**Game-token ultrasonic assembly machine**

**Who needs it and why**
- Makers of board-game and arcade tokens assemble two plastic covers by hand. Mixed-up and badly closed tokens come back from customers.
- They need a free-standing machine that takes loose covers, puts each pair together, presses it closed and welds it ultrasonically.
- We expect to build 12 machines a year.

**The token (fixed)**
- Oval with straight sides, 40 × 26 × 6 mm, about 5 g, ABS.
- Two covers, each 3 mm thick, flat on the back and hollow on the inside. They arrive loose, in bulk.
- Closing a pair takes 0.8 kN; welding takes 1.2 kN. Allow 0.8 s for vibration and hold.

**Targets**
- 15 good tokens a minute.
- Edges of the two covers flush within 0.4 mm.
- No token welded with a missing or reversed cover.
- Room to add a small insert between the covers later, without a new machine.
- Storage for 40 minutes' output.

**Site limits**
- Indoor workshop; 220 V single-phase, 3.5 kW at most; compressed air at 0.5 MPa.
- Floor space 2.0 × 2.0 m in operation, height 2.1 m.
- Mass up to 700 kg.

**Safe working**
- An emergency stop cuts power to the drives and the welder. Releasing it must not restart anything.
- Electricity and air can each be locked off.

**Cost**
- Aim for a build cost of $35,000 a machine, including labour. At 12 a year there is little to spread tooling over.
- Processes and suppliers are open.

# The design

**What four seconds must contain**

Fifteen tokens a minute leaves 4.0 s each. Welding is the longest job. The horn needs room above the token, so I give it 74 mm of approach at 80 mm/s: 0.93 s down, 0.8 s welding and 0.93 s up, or 2.7 s.

With one fixed nest, every tool would wait its turn. Even with covers fetched ahead, two loadings (2.1 s), pressing (0.8 s), welding (2.7 s) and unloading (1.1 s) add up to nearly 7 s. The jobs must run side by side.

A straight line of nests would do that, but needs as many nests again on the way back. A dial uses every nest. Five jobs (lower cover, upper cover, press, weld, unload) and one free place for the later insert make six stations. The dial takes 0.67 s a step, so the cycle is about 3.3 s.

**Fitting two bulk feeders into two metres**

Covers are sorted in 500 mm vibrating bowls, which need their own stands so that their shaking stays out of the cabinet. On opposite sides, they would make the machine about 2.3 m wide. I load at 0° and 240°, which puts one bowl to the right and one in front. Over the foot pads the machine is then about 1.68 × 1.73 m.

The price is access: the front stand must be drawn away before the front doors open. The tote and the controls are therefore reached from the rear.

**Turning and locking the dial**

The dial is 12 mm aluminium, 450 mm across, with hardened tool-steel nests at 195 mm radius. Its inertia is about 0.27 kg·m². It moves for 0.5 s of the 0.67 s and dwells for the rest. A smooth 60° step then peaks near 5.5 × 1.05 / 0.5² = 23 rad/s², which takes 6 N·m.

A servo table would do this, but the cost aim favours a bought cam indexer, which locks mechanically in dwell. A 120 W braked gearmotor gives 9 N·m at 90 rpm through a 1:1 toothed belt. Where the cam is steepest, its ratio falls to about 2.56:1, leaving 9 × 2.56 × 0.8 = 18 N·m. A flag on the camshaft stops the motor in dwell.

**Keeping 1.4 kN off the dial**

The 63 mm weld cylinder has a 20 mm rod through both ends. At 0.5 MPa it gives 0.5 × π/4 × (63² − 20²) = 1.40 kN. On an unsupported dial that is 1.40 kN × 195 mm = 273 N·m of tilt. A 100 mm cylinder therefore raises a steel anvil, which meets the dial's underside just as the stroke ends. Its 3.9 kN stands up to the horn without bending the dial upward, and it drops the anvil 10 mm for each step. A guard plate splits that gap into 3 and 4 mm, too small for a finger.

The press gives 0.98 kN from a 50 mm cylinder. A fixed post 0.1 mm below the dial is enough there.

The welder stands on a steel column, 300 mm behind the horn. Bending is 1.40 kN × 300 mm = 420 N·m, or 7 MPa in the 84.8 mm shaft. Stiffness sets the diameter: a 50 mm column would be strong enough, but would bend eight times as far. A jack screw winds the head down 120 mm at set-up. That takes 60 turns, acceptable for a job done once.

**Horn, nest and token**

The horn is one piece of 7075 aluminium, held at its still point between two O-rings squeezed by 15%. Its 42 mm face covers the 40 mm token. I choose a 15 kHz, 2.6 kW set; its 12 A leaves about 4 A of the supply's 15.9 A for everything else.

A nest is 4 mm deep, so the token stands 2 mm proud. At full stroke, horn and punch stop 1 mm above the nest, even when it is empty. The seat has 0.3 mm of play and a 0.5 mm lead-in. This leaves only 0.5 mm of straight wall to guide the upper cover.

**Sorting and handing over the covers**

Each bowl's spiral ends in a ledge 15 mm wide. A cover lying lengthwise has its centre about 13 mm from the wall and stays on; one lying crosswise has it at 20 mm and falls back. An optical fibre tells flat back from hollow, and an air jet rejects the wrong face.

Six spring leaves carry each bowl, with 12EI/L³ = 305 N/mm each, 1,800 N/mm together. I expect resonance near 54 Hz, so the controllers have adjustable frequency.

The outlet belongs to the straight track, 2 mm clear of the bowl. Fixed to the bowl, it would be shaken sideways and jam. Every floor on the way lies 0.5 mm below the last, so a cover's nose meets no edge. The bowl stops when the seventh cover in the queue reaches a sensor: about 28 s of stock.

**Moving light parts cheaply**

Three manipulators share one design: 100 mm of travel out, 30 mm down. Servo axes would add cost for only two positions each. A 20 mm air cylinder pushes with 157 N and pulls with 132 N, ample for about 2 kg on a rail.

The loaders grip a cover by its straight sides. Their hands float by 4 mm, because the upper cover lands 3 mm higher than it was picked up. The unloader uses two suction cups on the flat back. An ejector pin lifts the token 4 mm to the nest's rim; the cups then give 5 of their 6 mm.

**Plate work for twelve machines**

At this volume I avoid moulds and dies. Brackets and tool supports are milled or laser-cut plate, with jigs for the holes. Bowls are welded from stainless sheet and bar. The one casting to be made is the bowl base, a simple sand-cast disc that provides mass.

The table is 15 mm steel, about 115 kg with its openings. At 25 mm it would weigh some 76 kg more, too much of the mass limit, so extra plates stiffen it under the column. The frames are slotted aluminium profile, sawn and screwed.

The feet of the manipulators, press and end pockets locate on table dowels by one round hole and one slot, so the dowels' spacing need not be perfect. Screws carry the loads.

**Hoses, power and stopping**

Nothing on the dial needs a cable. Hoses and leads rise through nine bushes in the table and loop to the carriages. The screen's leads run inside its post.

The emergency stop drops the contactor and vents the stations' air; the horn rises. A spring clamp of 600 N holds the weld slide, about 15 kg or 150 N, if the air fails.

**Assembly and service**

The cabinet comes first, then the table with motor, indexer and belt. Anvils, pockets and uprights follow, then the dial, the manipulator beams, the press, the welder and the screen. Each linear feeder then goes on, and its bowl's stand is slid up to it. To lift the dial out later, the tools and beams above it must come off.

**Check against the brief**

The model below does not have the guard named under the weak spots; that holds up its release.

- **15 a minute:** to be tested. Strokes allow 18; the bowls' feed rate is unproven.
- **Closing force:** to be tested. The cylinder gives 0.98 kN at full pressure, so friction and pressure loss together may take 18%.
- **Weld force:** to be tested. The cylinder gives 1.40 kN, but the horn's O-rings yield under it, and only 1 mm of stroke is left for that and for the melting seam.
- **Flush within 0.4 mm:** to be tested. The seat allows 0.3 mm, but guides the upper cover over little height.
- **No missing or reversed cover:** to be tested. Sensors watch both faces, the nests and the press.
- **Later insert:** met for room, one station is free; its tool, feeder and valves would be added, and the table drilled for them. Rated currents leave only 0.05 kW, and the magnets of a third feeder like these would take 0.18 kW, so it fits only if the generator draws less than its rating. Whether it keeps within 700 kg has to be worked out together with the guard.
- **40 minutes' storage:** to be tested. The count stops at 750, or 42 minutes at 18 a minute. That is 4.0 litres of tokens in a 7.7-litre tote, but they heap.
- **Power:** to be tested. Rated currents add up to 15.7 A × 220 V = 3.45 kW, so the generator's real draw decides.
- **Air:** to be tested. Cylinder forces are worked at the full 0.5 MPa, and the filter-regulator takes a little of it.
- **Space:** met without a guard and with the doors shut, 1.68 × 1.73 m of the 2.0 × 2.0 m, and 1.82 m high of the 2.1 m with the head fully raised. A guard all round would have 0.14 m a side in the depth.
- **Mass:** met without a guard, planned at 550 kg; a piece-by-piece estimate is nearer 605 kg, which leaves 95 kg of the 700 kg for a guard. Its weight must be worked out before release.
- **Emergency stop:** to be tested. A reset and a second press are needed to restart.
- **Lock-off:** met, the main switch and the air valve each take a padlock.
- **$35,000:** not costed. Air cylinders, the bought indexer and plate work without dies serve it.

Weak spots remain. Guarding is missed: hands can reach the moving tools, and 15 kHz is audible. An interlocked, sound-damping guard must be added before use. Still to be worked out are its doors, with switches that act on the safety relay; openings for the two tracks; room for the traverse cylinders, which reach up to 66 mm past the table's edge; a place for the screen outside it; and panels that suit the noise once it is measured. Lifts and press slide can sink when the air is vented, perhaps onto a hand that is clearing a jam. What moves weighs about 0.7 kg on a lift and 1.1 kg on the press, so 7 or 11 N comes down by 30 mm at most: too little to injure, and no reason for return springs. Sticky covers may push the first one out of its pocket; if trials with the customer's mouldings show it, the track needs a stop that holds back the second cover. About 0.1 mm of play remains between column and socket, so the horn's movement under load must be measured.

design.py (build123d, millimetres) builds the pieces and their assembly, and ends with product, the parts list, where each made piece names the folder of its shop programs. Part 1 of 7:

FILE: design.py
"""Six-station rotary machine that assembles, presses and ultrasonically welds oval game tokens.

The dial turns clockwise: 0 deg lower cover, 300 free, 240 upper cover, 180 press, 120 weld, 60 unload.
Sizes are given in the frame of their unit. At a station, x runs outward from the dial's axis, y along the rim, z up from the table.
"""

import math
from collections import defaultdict
from copy import copy
from functools import cache, wraps

from build123d import *


PX, NX, PY, NY, UP, DOWN = (1, 0, 0), (-1, 0, 0), (0, 1, 0), (0, -1, 0), (0, 0, 1), (0, 0, -1)
RISING, HANGING = (Align.CENTER, Align.CENTER, Align.MIN), (Align.CENTER, Align.CENTER, Align.MAX)

# Metric screws: ISO 261 pitches, ISO 273 clearance holes, heads, counterbores, keys and nuts
PITCH = {3: 0.5, 4: 0.7, 5: 0.8, 6: 1, 8: 1.25, 10: 1.5, 12: 1.75, 16: 2, 20: 2.5}
CLEARANCE = {3: 3.4, 4: 4.5, 5: 5.5, 6: 6.6, 8: 9, 10: 11, 12: 13.5}
CAP_HEAD = {3: 5.5, 4: 7, 5: 8.5, 6: 10, 8: 13, 10: 16, 12: 18}
BUTTON_HEAD = {3: 5.7, 4: 7.6, 5: 9.5, 6: 10.5, 8: 14}
COUNTERBORE = {3: 6.5, 4: 8, 5: 10, 6: 11, 8: 15, 10: 18}
COUNTERSINK = 2.24
KEY = {3: 2.5, 4: 3, 5: 4, 6: 5, 8: 6, 10: 8, 12: 10}
THIN_NUT = {8: (13, 4), 10: (16, 5), 12: (18, 6), 20: (30, 10), 24: (36, 12)}
NUT, HEX_HEAD = {4: (7, 3.2)}, {6: (10, 4)}
WASHER, NYLON_WASHER = {6: (12, 6.4, 1.6), 8: (16, 8.4, 1.6)}, {5: (10, 5.3, 1)}
CLINCH_NUT = {4: (7.9, 5.4), 5: (8.7, 6.4)}
CAP, BUTTON, SUNK, GRUB, HEX = "ISO4762", "ISO7380", "ISO10642", "ISO4026", "ISO4017"
DOWEL_D, DOWEL_LENGTH, DOWEL_SEAT, DOWEL_DEPTH = 5, 20, 4.98, 10  # an m6 dowel stands 0.02 to 0.03 tight in its seat
DOWEL_SLIP = 5.04  # two round holes that go over a pair of dowels have room for the error in their distance
DOWEL_SLOT_LENGTH, DOWEL_SLOT_WIDTH, SLOT_FLANK = 7, 5.05, 0.015  # a foot takes one of the table's two dowels in a slot, each flank held within SLOT_FLANK
SHEET, BEND_R, WELD_GAP = 1.5, 1.5, 0.05
EARTH_D, EARTH_STUD, LUG_THICK, LUG_END = 4, 8, 1, (20, 0, 2.5)
# Screws, studs and rod ends on the slides and in the feeders go in with medium threadlocker.


class Span:
    """The extents of a block in its unit's frame."""

    def __init__(self, x, y, z):
        (self.x0, self.x1), (self.y0, self.y1), (self.z0, self.z1) = x, y, z
        self.size = tuple(b - a for a, b in (x, y, z))
        self.centre = self.x, self.y, self.z = tuple((a + b) / 2 for a, b in (x, y, z))


class Screws:
    """A pattern of screws. Their heads face way; the tapped piece begins at the coordinate face; points give the other two
    coordinates; through is the thickness of what they clamp, and sink the depth of the counterbore in it."""

    def __init__(self, d, length, way, face, points, through, sink=0, kind=CAP):
        self.d, self.length, self.through, self.sink, self.kind = d, length, through, sink, kind
        self.grip = through - sink
        along = [abs(v) for v in way].index(1)
        self.faces = [facing((*p[:along], face, *p[along:]), way) for p in points]

    def moved(self, *places):
        """The same pattern at each of these places."""
        pattern = copy(self)
        pattern.faces = [place * face for place in places for face in self.faces]
        return pattern


class Dowels(Screws):
    """A pair of dowels. They are pressed into the piece that begins at the coordinate face, and stand out along way;
    through is the thickness of a packing plate that they pass on their way to the piece that they locate."""

    def __init__(self, way, face, points, through=0, seated=DOWEL_DEPTH):
        super().__init__(DOWEL_D, DOWEL_LENGTH + through, way, face, points, through)
        self.seated = seated


def facing(point, way):
    """A place whose z axis points along way."""
    return Plane(point, x_dir=PX if abs(way[0]) < 0.9 else PY, z_dir=way).location


def about(middle, width):
    return middle - width / 2, middle + width / 2


def grid(us, vs):
    return [(u, v) for u in us for v in vs]


def earth_screw(way, face, point, length=8):
    return Screws(EARTH_D, length, way, face, [point], LUG_THICK, kind=BUTTON)


def ring(d, count, first=0):
    return [(d / 2 * math.cos(a), d / 2 * math.sin(a)) for a in (math.radians(first + 360 * k / count) for k in range(count))]


def turns(count, first=0):
    return [Rot(0, 0, first + 360 * k / count) for k in range(count)]


# -------------------- Sizes --------------------
# Materials and finishes
ALU, PROFILE_ALU, STEEL, SHEET_STEEL = "aluminium 6061-T6", "aluminium 6063-T6", "mild steel S235", "steel DC01"
SHAFT_STEEL, TOOL_STEEL, STAINLESS, SPRING_STEEL = "steel C45", "tool steel O1", "stainless steel 304", "spring steel"
WELDER_GREEN, BOWL_GREEN, PANEL_GREY, CASE_GREY = "#08bc08 paint", "#4c8c4a paint", "#9e9e9e paint", "#a6a6c2 paint"
FEEDER_GREY, PLATE_BLUE, TABLE_GREY, BLACK = "#9094a6 paint", "#5c5ca4 paint", "#565250 paint", "blackened steel"
FRAME_GREY, STATION_GREY = "#a8a8a8 anodised aluminium", "#615c5b anodised aluminium"

# Table and dial
TABLE_Z, TABLE_THICK, CABINET = 760, 15, 1000  # the cabinet is as deep as wide
DIAL_X, DIAL_Y, NEST_R, STATIONS = -7, -30, 195, 6
LOWER_STATION, UPPER_STATION, PRESS_STATION, WELD_STATION, UNLOAD_STATION = 0, 240, 180, 120, 60
LOADERS = {"lower": LOWER_STATION, "upper": UPPER_STATION}
TOKEN_LENGTH, TOKEN_WIDTH, LOWER_COVER, UPPER_COVER = 40, 26, 3, 3  # it travels lengthwise, and lies radially in its nest
COVER_RIM, COVER_HOLLOW = 2, 1.5
SEAT_Z = 179  # floor of nests, tracks and end pockets
TOKEN_TOP = SEAT_Z + LOWER_COVER + UPPER_COVER
OVERTRAVEL = 1  # punch, horn and cups meet the token this far before the end of their stroke


def station(angle):
    return Pos(DIAL_X, DIAL_Y, TABLE_Z) * Rot(0, 0, angle)


# Air cylinders, at 0.5 MPa
AIR_MPA, PISTON_PLAY = 0.5, 0.1


class Compact:
    """A square compact cylinder. Its origin lies in the face where the rod leaves along z; reach is how far the rod's shoulder stands out."""

    def __init__(self, bore, stroke, side, length, pitch, rod, reach, thread, thread_length, tail=0):
        self.bore, self.stroke, self.side, self.length, self.pitch = bore, stroke, side, length, pitch
        self.rod, self.reach, self.thread, self.thread_length, self.tail = rod, reach, thread, thread_length, tail
        self.cap = (length - stroke) * 0.3
        self.newtons = round(AIR_MPA * math.pi * bore**2 / 4)
        self.ports = [(0, side / 2, -self.cap * 0.8), (0, side / 2, self.cap * 0.8 - length)]
        self.name = f"compact air cylinder {bore} x {stroke} with two reed switches"

    def screws(self, d, length, sink, count=2):
        corners = [(s * self.pitch / 2, s * t * self.pitch / 2) for t in (1, -1) for s in (1, -1)]
        return Screws(d, length, DOWN, 0, corners[:count], self.length, sink)


class Guide:
    """A profile rail, tapped from below, and its block. Their origin lies under the rail; x runs along it and z toward the block's face."""

    def __init__(self, rail, rail_height, height, width, length, across, along, lift, flange=None):
        self.rail, self.rail_height, self.height, self.width, self.length = rail, rail_height, height, width, length
        self.lift, self.flange = lift, flange
        self.holes = grid(about(0, along), about(0, across))


GUIDE_12, GUIDE_15 = Guide(12, 8, 13, 27, 35, 20, 15, 3), Guide(15, 15, 28, 34, 61, 26, 26, 4.5)
GUIDE_20 = Guide(20, 15.5, 28, 59, 69, 49, 32, 6, flange=9)
GUIDE_PLAY = 0.03

# Manipulator, from the underside of its foot. The loaders stand on a sole plate, the unloader on the table.
SOLE = Span((168, 293), (-45, 175), (0, 12))
TRAVERSE_STROKE, TRAVERSE_BORE, TRAVERSE_ROD, TRAVERSE_Y, TRAVERSE_Z = 100, 20, 8, 64, 262
SPARE_STROKE = 2.5  # at each end of the traverse cylinder, so that the stop collars set both ends
FOOT = Span((207, 287), (98, 170), (0, 14))
UPRIGHT = Span((213, 281), (110, 122), (FOOT.z1, 292))
RIB, RIB_TOP = Span(about(UPRIGHT.x, 12), (UPRIGHT.y1, FOOT.y1), (FOOT.z1, UPRIGHT.z1)), 20
RAIL_PLATE = Span((143, 364), (98, UPRIGHT.y0), about(TRAVERSE_Z, 60))
STOP_BLOCK = Span((RAIL_PLATE.x0, 155), (50, RAIL_PLATE.y0), (236, RAIL_PLATE.z1))
END_BRACKET, END_CHAMFER = Span((RAIL_PLATE.x1, 376), (43, RAIL_PLATE.y1), (RAIL_PLATE.z0, RAIL_PLATE.z1)), 10
CARRIAGE = Span(about(NEST_R, 62), about(TRAVERSE_Y, 12), (215, 306))
TOP_PLATE = Span((CARRIAGE.x0, CARRIAGE.x1), (21, 72), (CARRIAGE.z1, 318))
LOW_STOP = Span((CARRIAGE.x0, CARRIAGE.x1), (36, TOP_PLATE.y1), (203, CARRIAGE.z0))
LIFT = Compact(25, 30, 40, 61, 28, 10, 15, 8, 12)
LIFT_PLATE = Span(about(NEST_R, 48), (35, CARRIAGE.y0 - GUIDE_12.height), (LOW_STOP.z1 + LIFT.stroke, 291))
HEAD_PLATE = Span((LIFT_PLATE.x0, LIFT_PLATE.x1), (-26, 49), (LIFT_PLATE.z1, TOP_PLATE.z1 - LIFT.reach))
LIFT_AT = facing((NEST_R, 41, TOP_PLATE.z1), DOWN) * Rot(0, 0, 180)
TRAVERSE_AT = Plane((END_BRACKET.x1, TRAVERSE_Y, TRAVERSE_Z), x_dir=UP, z_dir=NX).location
TRAVERSE_NOSE, TRAVERSE_NOSE_PITCH, TRAVERSE_CAP_D, TRAVERSE_CAP, TRAVERSE_LENGTH = 22, 1.5, 29, 20, 177
ROD_END = 12  # how far the traverse rod is screwed into the carriage
TRAVERSE_RAIL, LIFT_RAIL = 180, 80
TRAVERSE_RAIL_AT = Plane((250, RAIL_PLATE.y0, TRAVERSE_Z), x_dir=PX, z_dir=NY).location
TRAVERSE_BLOCK_AT = Plane((NEST_R, RAIL_PLATE.y0, TRAVERSE_Z), x_dir=PX, z_dir=NY).location
LIFT_RAIL_AT = Plane((NEST_R, CARRIAGE.y0, TRAVERSE_Z), x_dir=UP, z_dir=NY).location
LIFT_BLOCK_AT = LIFT_RAIL_AT * Pos(10.5, 0, 0)
ABSORBER_D, ABSORBER_PITCH, ABSORBER_LENGTH, ABSORBER_Z = 8, 1, 58, 284

FOOT_POINTS = grid((217, 277), (136, 161))
FOOT_SCREWS = Screws(6, 20, UP, 0, FOOT_POINTS, FOOT.z1, 7)
FOOT_SOLE_SCREWS = Screws(6, 30, UP, -SOLE.z1, FOOT_POINTS, FOOT.z1 + SOLE.z1, 7)
UPRIGHT_SCREWS = Screws(6, 20, DOWN, FOOT.z1, grid(about(UPRIGHT.x, 30), [UPRIGHT.y]), FOOT.z1, 7)
RIB_FOOT_SCREW = Screws(6, 20, DOWN, FOOT.z1, [(RIB.x, 150)], FOOT.z1, 7)
RIB_SCREWS = Screws(5, 16, NY, RIB.y0, [(RIB.x, 55), (RIB.x, 186)], UPRIGHT.size[1], 6)
RAIL_PLATE_SCREWS = Screws(6, 16, PY, UPRIGHT.y0, grid(about(UPRIGHT.x, 50), about(TRAVERSE_Z, 40)), UPRIGHT.size[1], 7)
TRAVERSE_RAIL_SCREWS = Screws(5, 12, DOWN, 0, [(-60, 0), (0, 0), (60, 0)], RAIL_PLATE.size[1], 6)
TRAVERSE_BLOCK_SCREWS = Screws(4, 12, UP, GUIDE_15.height, GUIDE_15.holes, CARRIAGE.size[1], 5)
LIFT_RAIL_SCREWS = Screws(4, 12, DOWN, 0, [(-25, 0), (25, 0)], CARRIAGE.size[1], 5)
LIFT_BLOCK_SCREWS = Screws(3, 10, UP, GUIDE_12.height, GUIDE_12.holes, LIFT_PLATE.size[1], 3.5)
STOP_BLOCK_SCREWS = Screws(4, 16, PY, STOP_BLOCK.y1, [(STOP_BLOCK.x, 246), (STOP_BLOCK.x, 272)], RAIL_PLATE.size[1], 5)
END_BRACKET_SCREWS = Screws(5, 25, PX, END_BRACKET.x0, grid([RAIL_PLATE.y], (TRAVERSE_Z, *about(TRAVERSE_Z, 42))), END_BRACKET.size[0])
TOP_PLATE_SCREWS = Screws(5, 16, UP, CARRIAGE.z1, grid(about(NEST_R, 46), [TRAVERSE_Y]), TOP_PLATE.size[2], 6)
LOW_STOP_SCREWS = Screws(5, 16, DOWN, CARRIAGE.z0, grid(about(NEST_R, 46), [TRAVERSE_Y]), LOW_STOP.size[2], 6)
HEAD_PLATE_SCREWS = Screws(4, 16, UP, LIFT_PLATE.z1, grid(about(NEST_R, 37), [LIFT_PLATE.y]), HEAD_PLATE.size[2], 5)
LIFT_SCREWS = LIFT.screws(4, 65, 5)
TIE_THREAD, TIE_THREAD_DEPTH, RAIL_PLATE_TIES = 4, 6, grid([290], (250, TRAVERSE_Z))  # tapped holes for hose ties
# Dowels lead from the table to the rail
FOOT_DOWEL_POINTS = [(RIB.x - 16, 161), (RIB.x + 16, 136)]
FOOT_DOWELS, FOOT_SOLE_DOWELS = Dowels(UP, 0, FOOT_DOWEL_POINTS), Dowels(UP, -SOLE.z1, FOOT_DOWEL_POINTS, SOLE.z1)
UPRIGHT_DOWELS = Dowels(UP, FOOT.z1, grid(about(UPRIGHT.x, 56), [UPRIGHT.y]))
RAIL_PLATE_DOWELS = Dowels(NY, UPRIGHT.y0, grid(about(UPRIGHT.x, 50), [TRAVERSE_Z]))

# Floating gripper of the loaders
FLOAT, POST_D, POST_PLAY, SECOND_POST_HOLE = 4, 8, 0.04, 8.2  # one post guides; the other only keeps the gripper from turning
GRIPPER = Span(about(NEST_R, 28), (-25, 25), (234, HEAD_PLATE.z0 - FLOAT))
GRIPPER_GUIDE = Span(about(NEST_R, 17), (-30, 30), (225, GRIPPER.z0))
JAW, JAW_TRAVEL = Span(about(NEST_R, 10), (8.5, 16.5), (207, 227)), (-1, 4)  # a jaw that closes past 0 tells the PLC that it holds no cover
FINGER, FINGER_TIP = Span((JAW.x0, JAW.x1), (TOKEN_WIDTH / 2, 24), (198, 223)), 7  # its tip takes a cover by the flat side
YOKE = Span((GRIPPER.x0, GRIPPER.x1), (-20, 20), (320, 332))
POSTS = [(NEST_R + 8, -14), (NEST_R - 8, 14)]
POST_STUD, POST_STUD_LENGTH = 5, 8
SPRING_D, SPRING_WIRE, SPRING_COILS, SPRING_FREE, SPRING_POCKET = 15, 1.1, 3, 16, 8
HEIGHT_SCREW, HEIGHT_SCREW_LENGTH = 8, 25
YOKE_SCREWS = Screws(4, 16, UP, YOKE.z0, POSTS, YOKE.size[2], 5)
FINGER_SCREWS = Screws(3, 10, PY, JAW.y1, [(NEST_R, 211), (NEST_R, 219)], FINGER.y1 - JAW.y1, 3.5)
HALF_TURN = Pos(NEST_R, 0, 0) * Rot(0, 0, 180) * Pos(-NEST_R, 0, 0)

# Suction cups of the unloader
CUP_HANGER, HANGER_THICK = Span(about(NEST_R, 40), (-24, LIFT_PLATE.y0), (232, 262)), 10
CUP_D, CUP_STEM, CUP_STEM_PITCH, CUP_Z = 10, 8, 1, TOKEN_TOP + LIFT.stroke - OVERTRAVEL
CUPS = [(NEST_R + 10.5 * hand, -6 * hand) for hand in (1, -1)]  # on the token's diagonal
CUP_HANGER_SCREWS = Screws(4, 20, NY, LIFT_PLATE.y0, grid(about(NEST_R, 26), [251]), HANGER_THICK)

# Arm under the dial: it carries the nest sensor at a loader, and the ejector at the unloader. From the table.
ARM = Span((165, 240), (-48, UPRIGHT.y0), (106, 118))
ARM_OUTLINE = [(ARM.x0, ARM.y0, 3), (225, ARM.y0, 3), (225, 80, 12), (ARM.x1, 95), (ARM.x1, ARM.y1), (UPRIGHT.x0, ARM.y1), (ARM.x0, 40, 20)]
MANIPULATORS = {**{tag: station(angle) * Pos(0, 0, SOLE.z1) for tag, angle in LOADERS.items()}, "unload": station(UNLOAD_STATION)}
ARM_SCREWS = Screws(5, 25, PY, ARM.y1, [(220, ARM.z), (233, ARM.z)], UPRIGHT.size[1])
SENSOR_D, SENSOR_PITCH, SENSOR_LENGTH, SENSOR_HOLE = 12, 1, 45, 12.5
EJECTOR = Compact(20, 45, 36, 75, 25.5, 10, 4, 6, 8)
EJECTOR_AT, EJECTOR_SCREWS = Pos(NEST_R, 0, ARM.z0), EJECTOR.screws(4, 80, 5)
EJECTOR_PIN_D, EJECTOR_PIN_LENGTH = 10, 28  # it lifts a token to the nest's rim, within the give of the cups that hold it

# Dial, nests and indexer, about the dial's axis
DIAL_D, DIAL_Z0, DIAL_Z1, SPIGOT_D, EJECTOR_BORE = 450, 143, 155, 30, 13
NEST = Span(about(NEST_R, 50), (-30, 30), (DIAL_Z1, 183))
SEAT_PLAY, LEAD_IN, FINGER_SLOT, HEAD_SEAT, NEST_HOLES_Y = 0.3, 0.5, 12, 7, (-19, 19)
NEST_SCREWS = Screws(5, 30, UP, DIAL_Z1, grid([NEST.x1 - 6], NEST_HOLES_Y), NEST.size[2] - HEAD_SEAT)
NEST_DOWELS = grid([NEST.x0 + 7], NEST_HOLES_Y)
INDEXER, CAM_Y, CAM_Z, CAM_D, CAM_ENDS = Span((-66, 66), (-125, 65), (12, 135)), -70, 67, 20, (-104, 118)
INDEXER_PLATE = Span((INDEXER.x0, INDEXER.x1), (-148, 88), (0, INDEXER.z0))
FLANGE_D, FLANGE_Z0, FLANGE_PCD, TURRET_D, ROLLER_D, ROLLER_REACH = 112, 135.5, 80, 45, 16, 46
DIAL_DOWEL = (0, FLANGE_PCD / 2)
DIAMOND_D, DIAMOND_LENGTH, DIAMOND_LAND, DIAMOND_WAIST = 4.99, 7, 1, 3.6  # the head of the pin that clocks the dial
DIAL_SCREWS = Screws(8, 20, UP, DIAL_Z0, ring(FLANGE_PCD, 6), DIAL_Z1 - DIAL_Z0 + WASHER[8][2])  # on washers, so that their tips stay inside the turret's flange
INDEXER_SCREWS = Screws(8, 25, DOWN, INDEXER.z0, grid((-52, 52), (-110, 50)), INDEXER.z0, kind=SUNK)
INDEXER_PLATE_SCREWS = Screws(8, 25, UP, 0, grid((-45, 45), (-136, 76)), INDEXER.z0, kind=SUNK)
INDEXER_DOWELS = Dowels(UP, 0, grid((-52, 52), [INDEXER.y]), INDEXER.z0)
CAM_AT = Plane((0, CAM_Y, CAM_Z), x_dir=UP, z_dir=PX).location

# Belt drive, HTD 8M; the motor hangs under the table
BELT_TEETH, BELT_PITCH, BELT_LENGTH, BELT_WIDTH, BELT_BACK, BELT_X = 28, 8, 584, 15, 2.6, 95
PULLEY_D, PULLEY_FLANGE_D, PULLEY_WIDTH, PULLEY_HUB_D, PULLEY_HUB = 70, 76, 22, 40, 10
BELT_CENTRES = (BELT_LENGTH - BELT_TEETH * BELT_PITCH) / 2
MOTOR_SHAFT_D, MOTOR_Z, GEARHEAD, GEARHEAD_OFFSET, GEARHEAD_PCD = 15, CAM_Z - BELT_CENTRES, 90, 18, 104
GEARHEAD_BOSS_D, GEARHEAD_BOSS, GEARHEAD_SHAFT = 34, 7, 38  # of a 5GU gearhead, from its mounting face
MOTOR_AT = Plane((0, CAM_Y, MOTOR_Z), x_dir=UP, z_dir=PX).location
MOTOR_PLATE, TENSION_SLOT = Span((61, 73), about(CAM_Y, 110), (-188, -TABLE_THICK)), 16
MOTOR_SCREWS = Screws(6, 25, PX, MOTOR_PLATE.x0, [(CAM_Y + y, MOTOR_Z - GEARHEAD_OFFSET + z) for y, z in ring(GEARHEAD_PCD, 4, 45)],
                      MOTOR_PLATE.size[0] + WASHER[6][2], kind=HEX)  # a spanner reaches them behind the belt
MOTOR_PLATE_SCREWS = Screws(6, 30, UP, MOTOR_PLATE.z1, [(MOTOR_PLATE.x, CAM_Y + y) for y in (-42, 0, 42)], TABLE_THICK, kind=SUNK)
KEY_SIDE, KEY_LENGTH, KEY_X = {MOTOR_SHAFT_D: 5, CAM_D: 6}, 20, 88  # DIN 6885, by shaft
NIP_GAP, NIP_SPACER = 4, 15  # a guard fills the belt's loop, so that no finger is drawn in at a pulley
NIP_GUARD = Span((MOTOR_PLATE.x1 + NIP_SPACER, 100), about(CAM_Y, PULLEY_D - 2 * NIP_GAP), (MOTOR_Z, CAM_Z))
NIP_SCREWS = Screws(5, 35, PX, MOTOR_PLATE.x1, grid(about(CAM_Y, 36), [-48]), NIP_GUARD.x1 - MOTOR_PLATE.x1)
FLAG_X, FLAG_THICK, FLAG_D, FLAG_LOBE_D, FLAG_LOBE = -93, 10, 38, 56, 90
DWELL_BRACKET, BRACKET_THICK = Span(about(FLAG_X, 44), (-27, 10), (0, CAM_Z + 16)), 3
DWELL_FACE = CAM_Y + FLAG_LOBE_D / 2 + 1.5
DWELL_BRACKET_SCREWS = Screws(5, 12, UP, 0, grid(about(FLAG_X, 28), [-2]), BRACKET_THICK)

# Anvils under the weld and press nests. Each is turned on its thread, and locked by a nut
# The weld anvil ends its stroke hard against the dial, so that the sound meets solid metal, and drops away for each step; the back post stays a feeler gauge clear.
ANVIL_AIR, ANVIL_D, ANVIL_RISE, TOMMY_D = Compact(100, 10, 114, 63, 94, 32, 8, 20, 34), 60, 13, 6
ANVIL_AT = Pos(NEST_R, 0, ANVIL_AIR.length)
ANVIL_HEIGHT, ANVIL_HARD = DIAL_Z0 - ANVIL_AIR.stroke - ANVIL_AIR.length - ANVIL_AIR.reach - ANVIL_RISE, 10
ANVIL_SCREWS = Screws(10, 65, UP, 0, grid(about(NEST_R, ANVIL_AIR.pitch), about(0, ANVIL_AIR.pitch)), ANVIL_AIR.length, 11)
ANVIL_GUARD, ANVIL_GUARD_X = Span((NEST_R - 40, 292), (-40, 40), (0, DIAL_Z0 - 3)), 260  # it splits the anvil's gap into two that take no finger
ANVIL_GUARD_SCREWS = Screws(5, 12, UP, 0, grid([ANVIL_GUARD.x1 - 12], (-25, 25)), BRACKET_THICK)
BACK_POST_D, BACK_POST_STUD, BACK_POST_STUD_LENGTH, BACK_POST_RISE, BACK_POST_GAP = 40, 12, 25, 11, 0.1

# Discharge chute, about the dial's axis
CHUTE, CHUTE_WALL = Span((77, 197), (220, 300), (-400, 174)), 2
CHUTE_COLLAR, COLLAR_PLAY = Span(about(CHUTE.x, 132), (CHUTE.y0 - 6, CHUTE.y1 + 26), (0, 2)), 1
CHUTE_SCREWS = Screws(5, 12, UP, 0, grid(about(CHUTE.x, 90), [CHUTE.y1 + 16]), CHUTE_COLLAR.z1)

# Seating press
PRESS, PRESS_AXIS_X = Compact(50, 20, 71, 58, 50, 20, 33, 10, 12), 241
PRESS_FOOT = Span((250, 372), (-70, 70), (0, 12))
PRESS_UPRIGHT = Span((270, 286), (-45, 45), (PRESS_FOOT.z1, 323))
PRESS_TOP = Span((200, PRESS_UPRIGHT.x1), (-48, 48), (PRESS_UPRIGHT.z1, 337))
PRESS_RIB, PRESS_RIBS_Y = Span((PRESS_UPRIGHT.x1, 341), (-6, 6), (PRESS_UPRIGHT.z0, PRESS_UPRIGHT.z1)), (-21, 21)
PRESS_RIB_OUTLINE = [(PRESS_RIB.x0, PRESS_RIB.z0), (PRESS_RIB.x1, PRESS_RIB.z0), (PRESS_RIB.x1, 181), (301, PRESS_RIB.z1), (PRESS_RIB.x0, PRESS_RIB.z1)]
GUSSET, GUSSETS_Y = Span((215, PRESS_UPRIGHT.x0), (-5, 5), (291, PRESS_TOP.z0)), (-38, 38)
GUSSET_OUTLINE = [(GUSSET.x1, GUSSET.z0), (GUSSET.x1, GUSSET.z1), (GUSSET.x0, GUSSET.z1), (GUSSET.x0, 318), (255, GUSSET.z0)]
PRESS_SLIDE = Span((230, PRESS_UPRIGHT.x0 - GUIDE_20.height), (-30, 30), (222, 292))
ROD_BLOCK = Span((222, 252), (-26, 26), (PRESS_SLIDE.z1, PRESS_TOP.z1 - PRESS.reach))
PUNCH_PLATE = Span((168, 244), (-25, 25), (210, PRESS_SLIDE.z0))
SLIDE_RIB = Span((175, PRESS_SLIDE.x0), (-6, 6), (PUNCH_PLATE.z1, 272))
SLIDE_RIB_OUTLINE = [(SLIDE_RIB.x0, SLIDE_RIB.z0), (SLIDE_RIB.x1, SLIDE_RIB.z0), (SLIDE_RIB.x1, SLIDE_RIB.z1), (217, SLIDE_RIB.z1), (217, 238, 4), (SLIDE_RIB.x0, 238)]
PUNCH_D = TOKEN_WIDTH  # wide enough to bear on a cover's rim
PUNCH_STUD, PUNCH_STUD_LENGTH, PUNCH_Z = 8, 11, TOKEN_TOP + PRESS.stroke - OVERTRAVEL
COVER_CHECK = (NEST_R + 12, -10, PUNCH_PLATE.z1)  # a fibre head looks down beside the punch, and finds a missing upper cover
PRESS_AT, PRESS_RAIL = facing((PRESS_AXIS_X, 0, PRESS_TOP.z1), DOWN), 140
PRESS_RAIL_AT = Plane((PRESS_UPRIGHT.x0, 0, 250), x_dir=UP, z_dir=NX).location
PRESS_BLOCK_AT = Plane((PRESS_UPRIGHT.x0, 0, PRESS_SLIDE.z), x_dir=UP, z_dir=NX).location

PRESS_FOOT_SCREWS = Screws(8, 25, UP, 0, grid((264, 358), (-57, 57)), PRESS_FOOT.z1)
PRESS_UPRIGHT_SCREWS = Screws(6, 20, DOWN, PRESS_FOOT.z1, grid([PRESS_UPRIGHT.x], (-33, 0, 33)), PRESS_FOOT.z1, 7)
PRESS_RIB_FOOT_SCREW = Screws(6, 20, DOWN, PRESS_FOOT.z1, [(326, 0)], PRESS_FOOT.z1, 7)
PRESS_RIB_SCREWS = Screws(6, 20, NX, PRESS_RIB.x0, [(0, 70), (0, 200)], PRESS_UPRIGHT.size[0], 7)
PRESS_TOP_SCREWS = Screws(6, 20, UP, PRESS_TOP.z0, grid([PRESS_UPRIGHT.x], (-20, 20)), PRESS_TOP.size[2], 7)
GUSSET_BACK_SCREW = Screws(5, 20, PX, GUSSET.x1, [(0, 303)], PRESS_UPRIGHT.size[0], 6)
GUSSET_TOP_SCREW = Screws(5, 16, UP, GUSSET.z1, [(244, 0)], PRESS_TOP.size[2], 6)
PRESS_RAIL_SCREWS = Screws(6, 16, DOWN, 0, [(-60, 0), (0, 0), (60, 0)], PRESS_UPRIGHT.size[0], 7)
FLANGE_BLOCK_SCREWS = Screws(5, 20, DOWN, GUIDE_20.height, GUIDE_20.holes, GUIDE_20.flange)
ROD_BLOCK_SCREWS = Screws(5, 16, UP, ROD_BLOCK.z0, grid([PRESS_SLIDE.x], (-16, 16)), ROD_BLOCK.size[2], 6)
PUNCH_PLATE_SCREWS = Screws(6, 16, DOWN, PUNCH_PLATE.z1, grid([PRESS_SLIDE.x], (-14, 14)), PUNCH_PLATE.size[2], 7)
SLIDE_RIB_SCREW = Screws(5, 16, PX, SLIDE_RIB.x1, [(0, 258)], PRESS_SLIDE.size[0], 6)
SLIDE_RIB_FOOT_SCREW = Screws(5, 16, DOWN, SLIDE_RIB.z0, [(211, 0)], PUNCH_PLATE.size[2], 6)
PRESS_SCREWS = PRESS.screws(6, 60, 8, 4)
PRESS_FOOT_DOWELS = Dowels(UP, 0, grid([PRESS_FOOT.x], (-57, 57)))
PRESS_UPRIGHT_DOWELS = Dowels(UP, PRESS_FOOT.z1, grid([PRESS_UPRIGHT.x], about(0, 33)))
PRESS_TIE_X = 221
PRESS_RIBS, GUSSETS = ([Pos(0, y, 0) for y in ys] for ys in (PRESS_RIBS_Y, GUSSETS_Y))

# End pocket and its stand, at a loading station. The pocket stops a cover by its nose; the rest of the cover lies on the track, which shakes it home.
PICK_X, LANE, STEP = NEST_R + TRAVERSE_STROKE, TOKEN_WIDTH + 0.6, 0.5  # from the bowl's floor to the pocket, each floor lies a STEP below the one before it
END_POCKET, POCKET_FACE, POCKET_LEDGE, POCKET_GAP = Span((243, 312), (-30, 30), (165, NEST.z1)), 284, 173, 1
POCKET_BASE = Span((196, SOLE.x1), (-32, 32), (SOLE.z1, 26))
POCKET_POST = Span((281, SOLE.x1), (-20, 20), (POCKET_BASE.z1, END_POCKET.z0))
POCKET_BASE_SCREWS = Screws(6, 30, UP, 0, grid([232], (-20, 20)), POCKET_BASE.z1, 7)
POCKET_POST_SCREWS = Screws(5, 20, DOWN, POCKET_POST.z0, grid([POCKET_POST.x], (-6, 6)), POCKET_BASE.size[2], 6)
END_POCKET_SCREWS = Screws(4, 12, UP, POCKET_POST.z1, grid([POCKET_POST.x + 2], (-6, 6)), POCKET_LEDGE - END_POCKET.z0, 4.5)
POCKET_BASE_DOWELS = Dowels(UP, 0, grid((210, 262), [0]), SOLE.z1)
POCKET_DOWEL_POINTS = grid([POCKET_POST.x + 1], (-15, 15))
POCKET_POST_DOWELS, END_POCKET_DOWELS = Dowels(UP, POCKET_POST.z0, POCKET_DOWEL_POINTS), Dowels(DOWN, POCKET_POST.z1, POCKET_DOWEL_POINTS, seated=7)
FIBRE_D, FIBRE_THREAD, FIBRE_TAIL, FIBRE_FLATS = 4, 13, 12, 6
FIBRE_X = PICK_X - TOKEN_LENGTH / 2 + 2.5  # under the nose of a cover that is home
AMP_BRACKET = Span((243, POCKET_POST.x1), (POCKET_POST.y0 - BRACKET_THICK, POCKET_POST.y0), (POCKET_BASE.z1, 162))
AMP_BRACKET_OUTLINE = [(AMP_BRACKET.x0, AMP_BRACKET.z0), (278, AMP_BRACKET.z0), (278, 122, 4), (AMP_BRACKET.x1, 128), (AMP_BRACKET.x1, 156), (272, AMP_BRACKET.z1), (256, AMP_BRACKET.z1),
                       (247, 150), (247, 90), (267, 90, 3), (267, 33, 3), (AMP_BRACKET.x0, 33)]
AMP_BRACKET_SCREWS = Screws(4, 12, NY, POCKET_POST.y0, grid([POCKET_POST.x - 1], (133, 145)), BRACKET_THICK)
AMPLIFIER = Span((238, 276), (AMP_BRACKET.y0 - 10, AMP_BRACKET.y0), (90, 116))
AMPLIFIERS = [Pos(0, -k * AMPLIFIER.size[1], 0) for k in range(3)]  # ganged: cover home, track full, cover's face
AMPLIFIER_POINTS = grid((254, 270), [AMPLIFIER.z])
AMPLIFIER_SCREW = Screws(3, 14, NY, AMP_BRACKET.y0, AMPLIFIER_POINTS, AMPLIFIER.size[1])
AMPLIFIER_SCREWS = Screws(3, 35, NY, AMP_BRACKET.y0, AMPLIFIER_POINTS, len(AMPLIFIERS) * AMPLIFIER.size[1])
PRESS_AMPLIFIER = Pos(PRESS_RIB.x - AMPLIFIER.x, PRESS_RIB.y0 - AMPLIFIER.y1, 0)  # on a press rib

# Linear feeder and its track
TRACK = Span((POCKET_FACE + POCKET_GAP, 566), (-30, 30), (164, NEST.z1))
TRACK_FLARE, FLARE_LENGTH, TRACK_FULL_X = 0.7, 25, 540  # the mouth takes up the play of the outlet's screws; a fibre head stops the bowl when the queue reaches it
TRACK_STRIP = Span((PICK_X + TOKEN_LENGTH / 2 + 2, TRACK.x1), (7, TRACK.y1), (TRACK.z1, 188))
STRIP_SCREWS = Screws(4, 12, UP, TRACK.z1, grid((TRACK_STRIP.x, *about(TRACK_STRIP.x, 188)), [22]), TRACK_STRIP.size[2], kind=SUNK)
TRACK_TURN = Pos(TRACK_STRIP.x, 0, 0) * Rot(0, 0, 180) * Pos(-TRACK_STRIP.x, 0, 0)
FEEDER_BASE, FEEDER_DECK = Span((375, 498), (-55, 55), (0, 12)), Span((372, 532), (-55, 55), (52, 62))
DECK_STEP, DECK_STEPS_X = 6, (396, 410, 490, 502)  # where its sides step out, and in again
FEEDER_STUDS, FEEDER_STUD, FEEDER_STUD_LENGTH = grid((422, 481), (-40, 40)), 10, 82
FEEDER_WEIGHT = Span((380, 522), (-25, 25), (FEEDER_DECK.z1, 77))
TRACK_PLATE = Span((389, 529), (-25, 25), (158, TRACK.z0))
FEEDER_LEAN, FEEDER_LEAVES_X = 12, (395, 506)
FEEDER_LEAF, FEEDER_LEAF_SPAN = Span((-19, 19), (3, 81), (0, 1.5)), (10, 73)


def leaning(z0, z1, width):
    """The extents and outline of a block whose ends lie against the feeder's two leaves."""
    run = [(z - FEEDER_WEIGHT.z1) * math.tan(math.radians(FEEDER_LEAN)) for z in (z0, z1)]
    x0, x1 = FEEDER_LEAVES_X
    return Span((x0 + run[0], x1 + run[1]), about(0, width), (z0, z1)), [(x0 + run[0], z0), (x1 + run[0], z0), (x1 + run[1], z1), (x0 + run[1], z1)]


FEEDER_BLOCK, FEEDER_BLOCK_OUTLINE = leaning(FEEDER_WEIGHT.z1, 104, 40)
FEEDER_BAR, FEEDER_BAR_OUTLINE = leaning(138, TRACK_PLATE.z0, 38)
FEEDER_COVER, FEEDER_COVER_OUTLINE = leaning(89, 156.5, SHEET)
FEEDER_COVER_HOLES, FEEDER_COVER_SLOTS = [(444, 133, 20), (503, 121, 17)], [(481, 140), (481, 118)]
FEEDER_COVERS = [Pos(0, y, 0) for y in about(0, FEEDER_BLOCK.size[1] + SHEET)]
FEEDER_LEAVES_AT = [Pos(x, 0, FEEDER_WEIGHT.z1) * Rot(0, FEEDER_LEAN, 0) * Plane((0, 0, 0), x_dir=across, z_dir=way).location for x, across, way in zip(FEEDER_LEAVES_X, (NY, PY), (NX, PX))]
FEEDER_LEAF_LOW, FEEDER_LEAF_HIGH = (Screws(5, 10, UP, 0, grid((-9, 9), [s]), FEEDER_LEAF.z1, kind=BUTTON) for s in FEEDER_LEAF_SPAN)
# Leaves have close holes, and each magnet stands on a shim that is picked to give its gap
FEEDER_GAP, BOWL_GAP, SHIM, LEAF_PLAY = 0.65, 0.8, 1, 0.2
FEEDER_MAGNET = Span((457, 491), (-17, 17), (FEEDER_BLOCK.z1 + SHIM, FEEDER_BAR.z0 - FEEDER_GAP))
FEEDER_MAGNET_SCREWS = Screws(4, 12, UP, FEEDER_BLOCK.z1, grid(about(FEEDER_MAGNET.x, 46), [0]), SHIM + 3)
FEEDER_SHIM = Span(about(FEEDER_MAGNET.x, 58), (-10, 10), (FEEDER_BLOCK.z1, FEEDER_MAGNET.z0))
FEEDER_LEAD_D, GROMMET_BORE, CLIP_THICK, CLIP_REACH = 4, 13, 2, 8  # the lead leaves by a grommet in the rear cover, and is clipped to the deck
LEAD_CLIP_SCREW = Screws(4, 8, UP, FEEDER_DECK.z1, [(388, 38)], CLIP_THICK, kind=BUTTON)
FEEDER_EARTH = earth_screw(UP, FEEDER_BLOCK.z1, (412, 0))
FEEDER_BASE_SCREWS = Screws(8, 25, UP, 0, grid((392, 452), [0]), FEEDER_BASE.z1, kind=SUNK)
FEEDER_BLOCK_SCREWS = Screws(8, 40, DOWN, FEEDER_BLOCK.z0, grid((432, 474), [0]), FEEDER_BLOCK.z0 - FEEDER_DECK.z0, kind=SUNK)
FEEDER_COVER_SCREWS = [Screws(4, 8, way, y, grid((417, 458, 500), [97]), SHEET, kind=BUTTON) for way, y in ((NY, FEEDER_BLOCK.y0), (PY, FEEDER_BLOCK.y1))]
TRACK_SCREWS = Screws(5, 25, UP, FEEDER_BAR.z1, grid((440, 495), [0]), SEAT_Z - FEEDER_BAR.z1, 6)

# Bowl feeder, from the middle of its stand's top
BOWL_X, BOWL_Y = 829, 241  # at its station; the track leaves along the rim
BOWL_STAND = 648
BOWL_D, BOWL_HEIGHT, BOWL_WALL, BOWL_FLOOR, BOWL_Z = 500, 100, 2, 3, 205
DRIVE_D, BUFFER_D, BUFFER_TIP_D, BUFFER_HEIGHT, BUFFER_PCD = 300, 36, 27, 25, 240
BUFFERS = ring(BUFFER_PCD, 3, 30)
BOWL_BASE_D, BOWL_BASE_Z1, DRIVE_PLATE_D, DRIVE_PLATE_Z0 = DRIVE_D - 2 * SHEET - 0.2, 85, 280, 185
RECESS_D, RECESS_DEPTH, RECESS_DRAFT, RECESS_R = 196, 30, 10, 10
# The leaves throw the covers at 18 deg in the lane. Six of them, 60 free, give 1800 N/mm and ring at about 54 Hz, to which the controller is tuned.
BOWL_LEAN, BOWL_LEAF_R, BOWL_LEAF_Z = 35, 110, (BOWL_BASE_Z1 + DRIVE_PLATE_Z0) / 2
BOWL_LEAF, BOWL_LEAF_HOLES, LEAF_PAD = Span((-20, 20), (-50, 50), (0, 2)), 80, Span((-20, 20), (-10, 10), (0, 4))
LEAF_AT = Pos(BOWL_LEAF_R, 0, BOWL_LEAF_Z) * Rot(90 - BOWL_LEAN, 0, 0)  # the middle of a pack of two leaves
LEAF_FLIP = Pos(0, 0, BOWL_LEAF_Z) * Rot(180, 0, 0) * Pos(0, 0, -BOWL_LEAF_Z)
LEAF_BLOCK = Span(about(BOWL_LEAF_R, 40), (-32, 18), (BOWL_BASE_Z1, 109))
LEAF_BLOCK_SCREWS = Screws(6, 30, UP, BOWL_BASE_Z1, grid(about(BOWL_LEAF_R, 24), [0]), LEAF_BLOCK.size[2], 7)
LEAF_SCREW = Screws(8, 20, UP, -BOWL_LEAF.z1, [(0, -BOWL_LEAF_HOLES / 2)], 2 * BOWL_LEAF.z1 + LEAF_PAD.z1)
ARMATURE_D, ARMATURE_THICK = 100, 12
BOWL_MAGNET = Span((-38, 38), (-30, 30), (BOWL_BASE_Z1 + SHIM, DRIVE_PLATE_Z0 - ARMATURE_THICK - BOWL_GAP))
BOWL_MAGNET_SCREWS = Screws(6, 20, UP, BOWL_BASE_Z1, [(0, -42), (0, 42)], SHIM + 6)
BOWL_SHIM = Span((BOWL_MAGNET.x0, BOWL_MAGNET.x1), (-51, 51), (BOWL_BASE_Z1, BOWL_MAGNET.z0))
BOWL_EARTH = earth_screw(UP, BOWL_BASE_Z1, (-75, -25))
ARMATURE_SCREWS = Screws(6, 25, DOWN, DRIVE_PLATE_Z0, ring(70, 2), ARMATURE_THICK, kind=SUNK)
BUFFER_STUD, BUFFER_STUD_LENGTH = 8, 14
BOWL_GLAND, GLAND_HEIGHT, BOWL_LEAD, LEAD_LIFT = 12, 22, (-62, 0), 4  # the lead lies on the stand, and rises through a gland in the base
BOWL_GLAND_AT = facing((*BOWL_LEAD, BUFFER_HEIGHT + RECESS_DEPTH), DOWN)
DRIVE_COVER_Z1, DRIVE_COVER_SEAM = 203, 0.5
DRIVE_COVER_SCREWS = Screws(5, 10, PX, DRIVE_D / 2 - SHEET, [(0, 45)], SHEET, kind=BUTTON).moved(Rot(0, 0, 35), Rot(0, 0, 145))
CONE_R, CONE_FLAT, CONE_TOP, HUB_D = 200, 30, 24, 40
CLOCK_PINS, CLOCK_PIN_DEPTH = ring(240, 3, 60), 12  # a dowel in one of three reamed holes twists the bowl to and fro without play
# The covers' way, clockwise along the wall: spiral, wiper, selector, outlet. Its angles are in degrees clockwise from x; the outlet begins at 90.
WALL_R, OUTLET_FLOOR = BOWL_D / 2 - BOWL_WALL - WELD_GAP, TABLE_Z + SEAT_Z + STEP - BOWL_STAND - BOWL_Z
SELECTOR_TOP, SELECTOR_ARC, SELECTOR_THICK = OUTLET_FLOOR + STEP, (50, 90), 3
SPIRAL_WIDTH, SPIRAL_THICK, SPIRAL_TURNS, SPIRAL_SUNK = 40, 3, 2, 30  # it grows out of a notch in the floor, so many degrees long
SPIRAL_R, SPIRAL_TOP = WALL_R - SPIRAL_WIDTH / 2, (BOWL_FLOOR - STEP, SELECTOR_TOP + STEP)
SPIRAL_PITCH = (SPIRAL_TOP[1] - SPIRAL_TOP[0]) / SPIRAL_TURNS
WIPER, WIPER_THICK, WIPER_GAP, WIPER_ANGLE = [(260, 45), (205, -22, 3), (205, -36, 3), (260, -36)], 2, 4, 30  # it sweeps off covers that ride on others
# The selector's ledge carries only a cover that lies lengthwise against the wall. A fibre head in the ledge tells a cover's flat back from its hollow,
# and a jet blows the wrong ones back: those that lie hollow down in the lower covers' bowl, those that lie hollow up in the upper covers'
LEDGE, LEDGE_BAY = 15, [(200, 52), (260, 58), (260, 70), (200, 92)]  # the corners of the bay beside it, by radius and angle
FACE_ANGLE, FACE_R, FACE_THREAD, FACE_BODY, FIBRE_HOLE = 67, WALL_R - 9, 6.5, 6, 6
FACE_TURN, FACE_Z = Rot(0, 0, -FACE_ANGLE), SELECTOR_TOP - FACE_THREAD - 0.3
JET_D, JET_BORE, JET_LENGTH = 4, 2, 14
JET_AT = FACE_TURN * facing((BOWL_D / 2 - BOWL_WALL + 0.1, 0, SELECTOR_TOP + JET_D / 2), PX)
CENTRE_BOLT = Screws(12, 40, UP, 0, [(0, 0)], CONE_TOP)

# Outlet, at a loading station. It is the tail of the track, and so is shaken along its lane: the bowl would shake it across, and the covers would jam.
# Its mouth takes the place of the bowl's wall, in a notch that leaves a gap all round
OUTLET_GAP, OUTLET_THICK, OUTLET_RAIL, OUTLET_LIP, OUTLET_FLANGE, OUTLET_STEP = 2, 3, 3.5, 1.5, 8, BOWL_X - 52
OUTLET = Span((TRACK.x1, BOWL_X - OUTLET_GAP), (TRACK.y0, TRACK.y1), (TRACK.z0, BOWL_STAND + BOWL_Z + BOWL_HEIGHT - TABLE_Z))
OUTLET_LANE, OUTLET_FLARES = TOKEN_WIDTH + 1, (2, 5)  # its mouth opens toward the wall, and toward the bowl's middle
OUTLET_Y = BOWL_Y - BOWL_D / 2 + BOWL_WALL + TOKEN_WIDTH / 2  # where a cover leaves the wall
OUTLET_STRIP = Span((4, 216), (-16 - WELD_GAP, -WELD_GAP), (WIPER_GAP, WIPER_GAP + 2))  # along the inner rail: it keeps the covers from riding up on each other
OUTLET_STRIP_AT = Pos(OUTLET.x0, OUTLET_LANE / 2, SEAT_Z + STEP) * Rot(0, 0, math.degrees(math.atan2(OUTLET_Y, OUTLET.size[0])))
OUTLET_SCREWS = Screws(5, 16, PX, OUTLET.x0, grid(about(0, 50), [TRACK.z]), OUTLET_FLANGE)
OUTLET_SILL, OUTLET_NOTCH = OUTLET_FLOOR - OUTLET_THICK - OUTLET_GAP, (SELECTOR_ARC[1], 122)

# Welder head, from the stack's axis at the head's underside; x runs toward the column
HEAD_Z, THROAT, HEAD_HEIGHT = 453, 300, 564
HEAD_AT = station(WELD_STATION) * Pos(NEST_R, 0, HEAD_Z)
INSIDE, SIDE_THICK, HEAD_FRONT, HEAD_BACK, COVER_Z = 135, 10, -110, 264, 214
HEAD_WALL = Span((100, 116), about(0, INSIDE), (0, 320))
SHELF = Span((-50, 120), about(0, INSIDE), (HEAD_WALL.z1, 336))
HEAD_TOP = Span((HEAD_FRONT + SHEET + 0.5, HEAD_BACK), about(0, INSIDE + 2 * SIDE_THICK), (HEAD_HEIGHT - 8, HEAD_HEIGHT))

SIDE_PLATE = Span((-95, HEAD_BACK), about(0, SIDE_THICK), (0, HEAD_TOP.z0))
SIDE_SLANT_X = {1: -82, -1: -5}  # where each side's slanted edge begins; the right one is cut back, to reach the stack
SIDE_COVER = Span((-51, 248), about(0, 5), (0, 364))
SIDE_COVER_OUTLINE = [(248, 0), (248, 279), (146, 364), (-51, 364), (-51, 343), (98, 248), (98, 112, 3), (44, 112), (44, 88), (98, 88, 3), (98, 3), (HEAD_WALL.x0, 0)]
SCALE = Span((116, 228), (HEAD_TOP.y1 + SIDE_COVER.size[1], HEAD_TOP.y1 + SIDE_COVER.size[1] + 3), (20, 221))
SCALE_X, SCALE_Z0, SCALE_STEP, SCALE_MARKS, SCALE_TICK, SCALE_SPINE, SCALE_LINE, SCALE_DEPTH = 166, 51, 10, 17, 40, 12, 4, 1
COVER_CHAMFER, COVER_BACK = 13, -78
GAUGE_Z, REGULATOR_Z, LAMP_Z = 489, 440, 273
COLUMN_D, COLUMN_TOP = 85, 735
COLUMN_PLAY = 0.18  # as turned; its paint takes 0.08, and the bores of socket and clamps are left bare
CLAMP, CLAMPS_Z, CLAMP_SLIT = Span((HEAD_WALL.x1, 378), about(0, INSIDE), (0, 40)), (0, 224), 18
CLAMP_OUTLINE = [(CLAMP.x0, CLAMP.y0), (352, CLAMP.y0, 8), (352, -30, 8.5), (CLAMP.x1, -30, 1), (CLAMP.x1, 44), (315, CLAMP.y1), (CLAMP.x0, CLAMP.y1)]
CLAMP_WINDOW = Span((140, 200), (-38, 38), (CLAMP.z0, CLAMP.z1))  # way for the cables
REAR_PLATE = Span((213, 225), about(0, INSIDE), (CLAMPS_Z[1] + CLAMP.z1, HEAD_TOP.z0))
TIE_D, TIE_X, TIES_Z = 16, 131, (372, 525)
JACK, JACK_D, JACK_END, JACK_SHANK, JACK_PLAY, JACK_COLLAR, WHEEL_D, WHEEL_BORE = (334, -51), 16, 52, 18, 0.08, 28, 80, 12
COLUMN_CAP_Z = (COLUMN_TOP - HEAD_Z, COLUMN_TOP - HEAD_Z + 20)
JACK_COLLAR_Z, JACK_TOP = COLUMN_CAP_Z[1] + 16, COLUMN_CAP_Z[1] + 40
SET_COLLAR_D, SET_COLLAR_WIDTH, SET_COLLAR_SCREW, JACK_END_PLAY = 32, 12, 6, 0.1  # DIN 705
SET_COLLAR_Z = (COLUMN_CAP_Z[0] - JACK_END_PLAY - SET_COLLAR_WIDTH, COLUMN_CAP_Z[0] - JACK_END_PLAY)
JACK_SHOULDER = SET_COLLAR_Z[0] + 0.5

# Weld slide and stack
WELD = Compact(63, 75, 84, 117, 60, 20, 28, 16, 15, tail=82)
WELD_NEWTONS = round(AIR_MPA * math.pi * (WELD.bore**2 - WELD.rod**2) / 4)
WELD_AT, WELD_SCREWS = facing((0, 0, SHELF.z1), DOWN) * Rot(0, 0, -90), WELD.screws(8, 120, 9, 4)
HOUSING, HOUSING_BORE = Span((-68, HEAD_WALL.x0 - GUIDE_20.height), (-63, 63), (58, 293)), 84
HOUSING_HALF = [(HOUSING.x1, 35), (43, HOUSING.y1), (-37, HOUSING.y1), (HOUSING.x0, 25.5)]
HOUSING_OUTLINE = HOUSING_HALF + [(x, -y) for x, y in HOUSING_HALF[::-1]]
HOUSING_CAP = Span((HOUSING.x0, 84), (HOUSING.y0, HOUSING.y1), (HOUSING.z1, SHELF.z1 - WELD.reach))
RING_D, RING_LIP_D, RING_BORE, RING_Z, FLANGE_TAIL, FLANGE_STEP = 145, 100, 65, (13, 17, 30), 82, (1, 7)
# The horn is one piece, half a wave long at 15 kHz, with a gain of 1.45. Its node lies in a flange, between two O-rings
HORN_Z, HORN_D, HORN_HEX, HORN_HEX_Z, HORN_COLLAR_D, HORN_CHAMFER = -74, 42, 46, (-68, -54), 52, 2
HORN_NECK_D, HORN_BACK_D, HORN_BACK_Z, STACK_STUD, STACK_STUD_LENGTH = 44, 63, 108, 16, 22
NODE_D, NODE_Z, NODE_PLAY, O_RING_CORD, O_RING_SEAT_D, O_RING_SEAT = 76, (22, 28), 1, 4, 72, 3.4  # the rings are squeezed 15%
LEVEL_SCREW, LEVEL_SCREW_LENGTH, LEVEL_SCREWS = 6, 12, ring(108, 4)  # they tilt the flange against the ring's screws, to lay the horn flat on the token
CONVERTER_D, CONVERTER_LENGTH, CONVERTER_SOCKET, PLUG_WINDOW = 78, 170, (-29, 0, 261), 44
PLUG_D, PLUG_THREAD, PLUG_LENGTH = 16, 12, 38
HEAD_TRAVEL = (TOKEN_TOP - HEAD_Z - HORN_Z, round(SET_COLLAR_Z[0] - CLAMPS_Z[1] - CLAMP.z1, 1))
WELD_RAIL, WELD_RAIL_AT = 295, Plane((HEAD_WALL.x0, 0, 157.5), x_dir=UP, z_dir=NX).location
WELD_BLOCKS_AT = [Plane((HEAD_WALL.x0, 0, z), x_dir=UP, z_dir=NX).location for z in (125, 250)]
RAIL_CLAMP = Guide(20, 15.5, 28, 59, 50, 49, 22, 6, flange=9)  # between the blocks: its springs hold the slide wherever it stands when the air fails
RAIL_CLAMP_AT, RAIL_CLAMP_PORT = WELD_RAIL_AT * Pos(30, 0, 0), (0, -20, 12)
DEPTH_SCREW, DEPTH_SCREW_LENGTH, DEPTH_AT, DEPTH_ACCESS = 8, 50, (75, -52), 22  # set from above with a box spanner and a long key
DEPTH_BLOCK = Span((69, HEAD_WALL.x0), about(DEPTH_AT[1], 20), (150, 190))
ADJUSTER_D, ADJUSTER_PITCH, ADJUSTER_Z, SLEEVE_D, SLEEVE_HEIGHT = 24, 1.5, (SHELF.z1 + WELD.length + WELD.tail, 605), 32, 14

WELD_RAIL_SCREWS = Screws(6, 16, DOWN, 0, [(z - 157.5, 0) for z in (50, 110, 170, 290)], HEAD_WALL.size[0], 7)
RAIL_CLAMP_SCREWS = Screws(5, 20, DOWN, RAIL_CLAMP.height, RAIL_CLAMP.holes, RAIL_CLAMP.flange)
HEAD_EARTH, SLIDE_EARTH = earth_screw(PX, HEAD_WALL.x1, (-30, 150)), earth_screw(UP, HOUSING_CAP.z1, (50, 20)).moved(Rot(0, 0, 180))  # each on a spot that is left bare
CLAMP_WALL_SCREWS = Screws(8, 25, NX, CLAMP.x0, grid((-48, 48), [CLAMP.z]), HEAD_WALL.size[0], 8.5)
CLAMP_SCREW = Screws(10, 55, NY, CLAMP_SLIT / 2, [(369, CLAMP.z)], 30 + CLAMP_SLIT / 2)
SHELF_SCREWS = Screws(8, 25, UP, SHELF.z0, grid([HEAD_WALL.x], (-45, 45)), SHELF.size[2], 8.5)
DEPTH_BLOCK_SCREWS = Screws(6, 25, PX, HEAD_WALL.x0, grid([DEPTH_BLOCK.y], about(DEPTH_BLOCK.z, 20)), HEAD_WALL.size[0], 7)
RING_SCREWS = Screws(6, 45, DOWN, HOUSING.z0, ring(116, 4, 45), HOUSING.z0 - RING_Z[1], 7)
HOUSING_CAP_SCREWS = Screws(6, 20, UP, HOUSING.z1, ring(112, 4, 45), HOUSING_CAP.size[2], 7)
COLUMN_CAP_SCREWS = Screws(10, 35, UP, COLUMN_CAP_Z[0], [(THROAT + x, y) for x, y in ring(40, 2, 30)], COLUMN_CAP_Z[1] - COLUMN_CAP_Z[0])
CLAMPS_AT = [Pos(0, 0, z) for z in CLAMPS_Z]
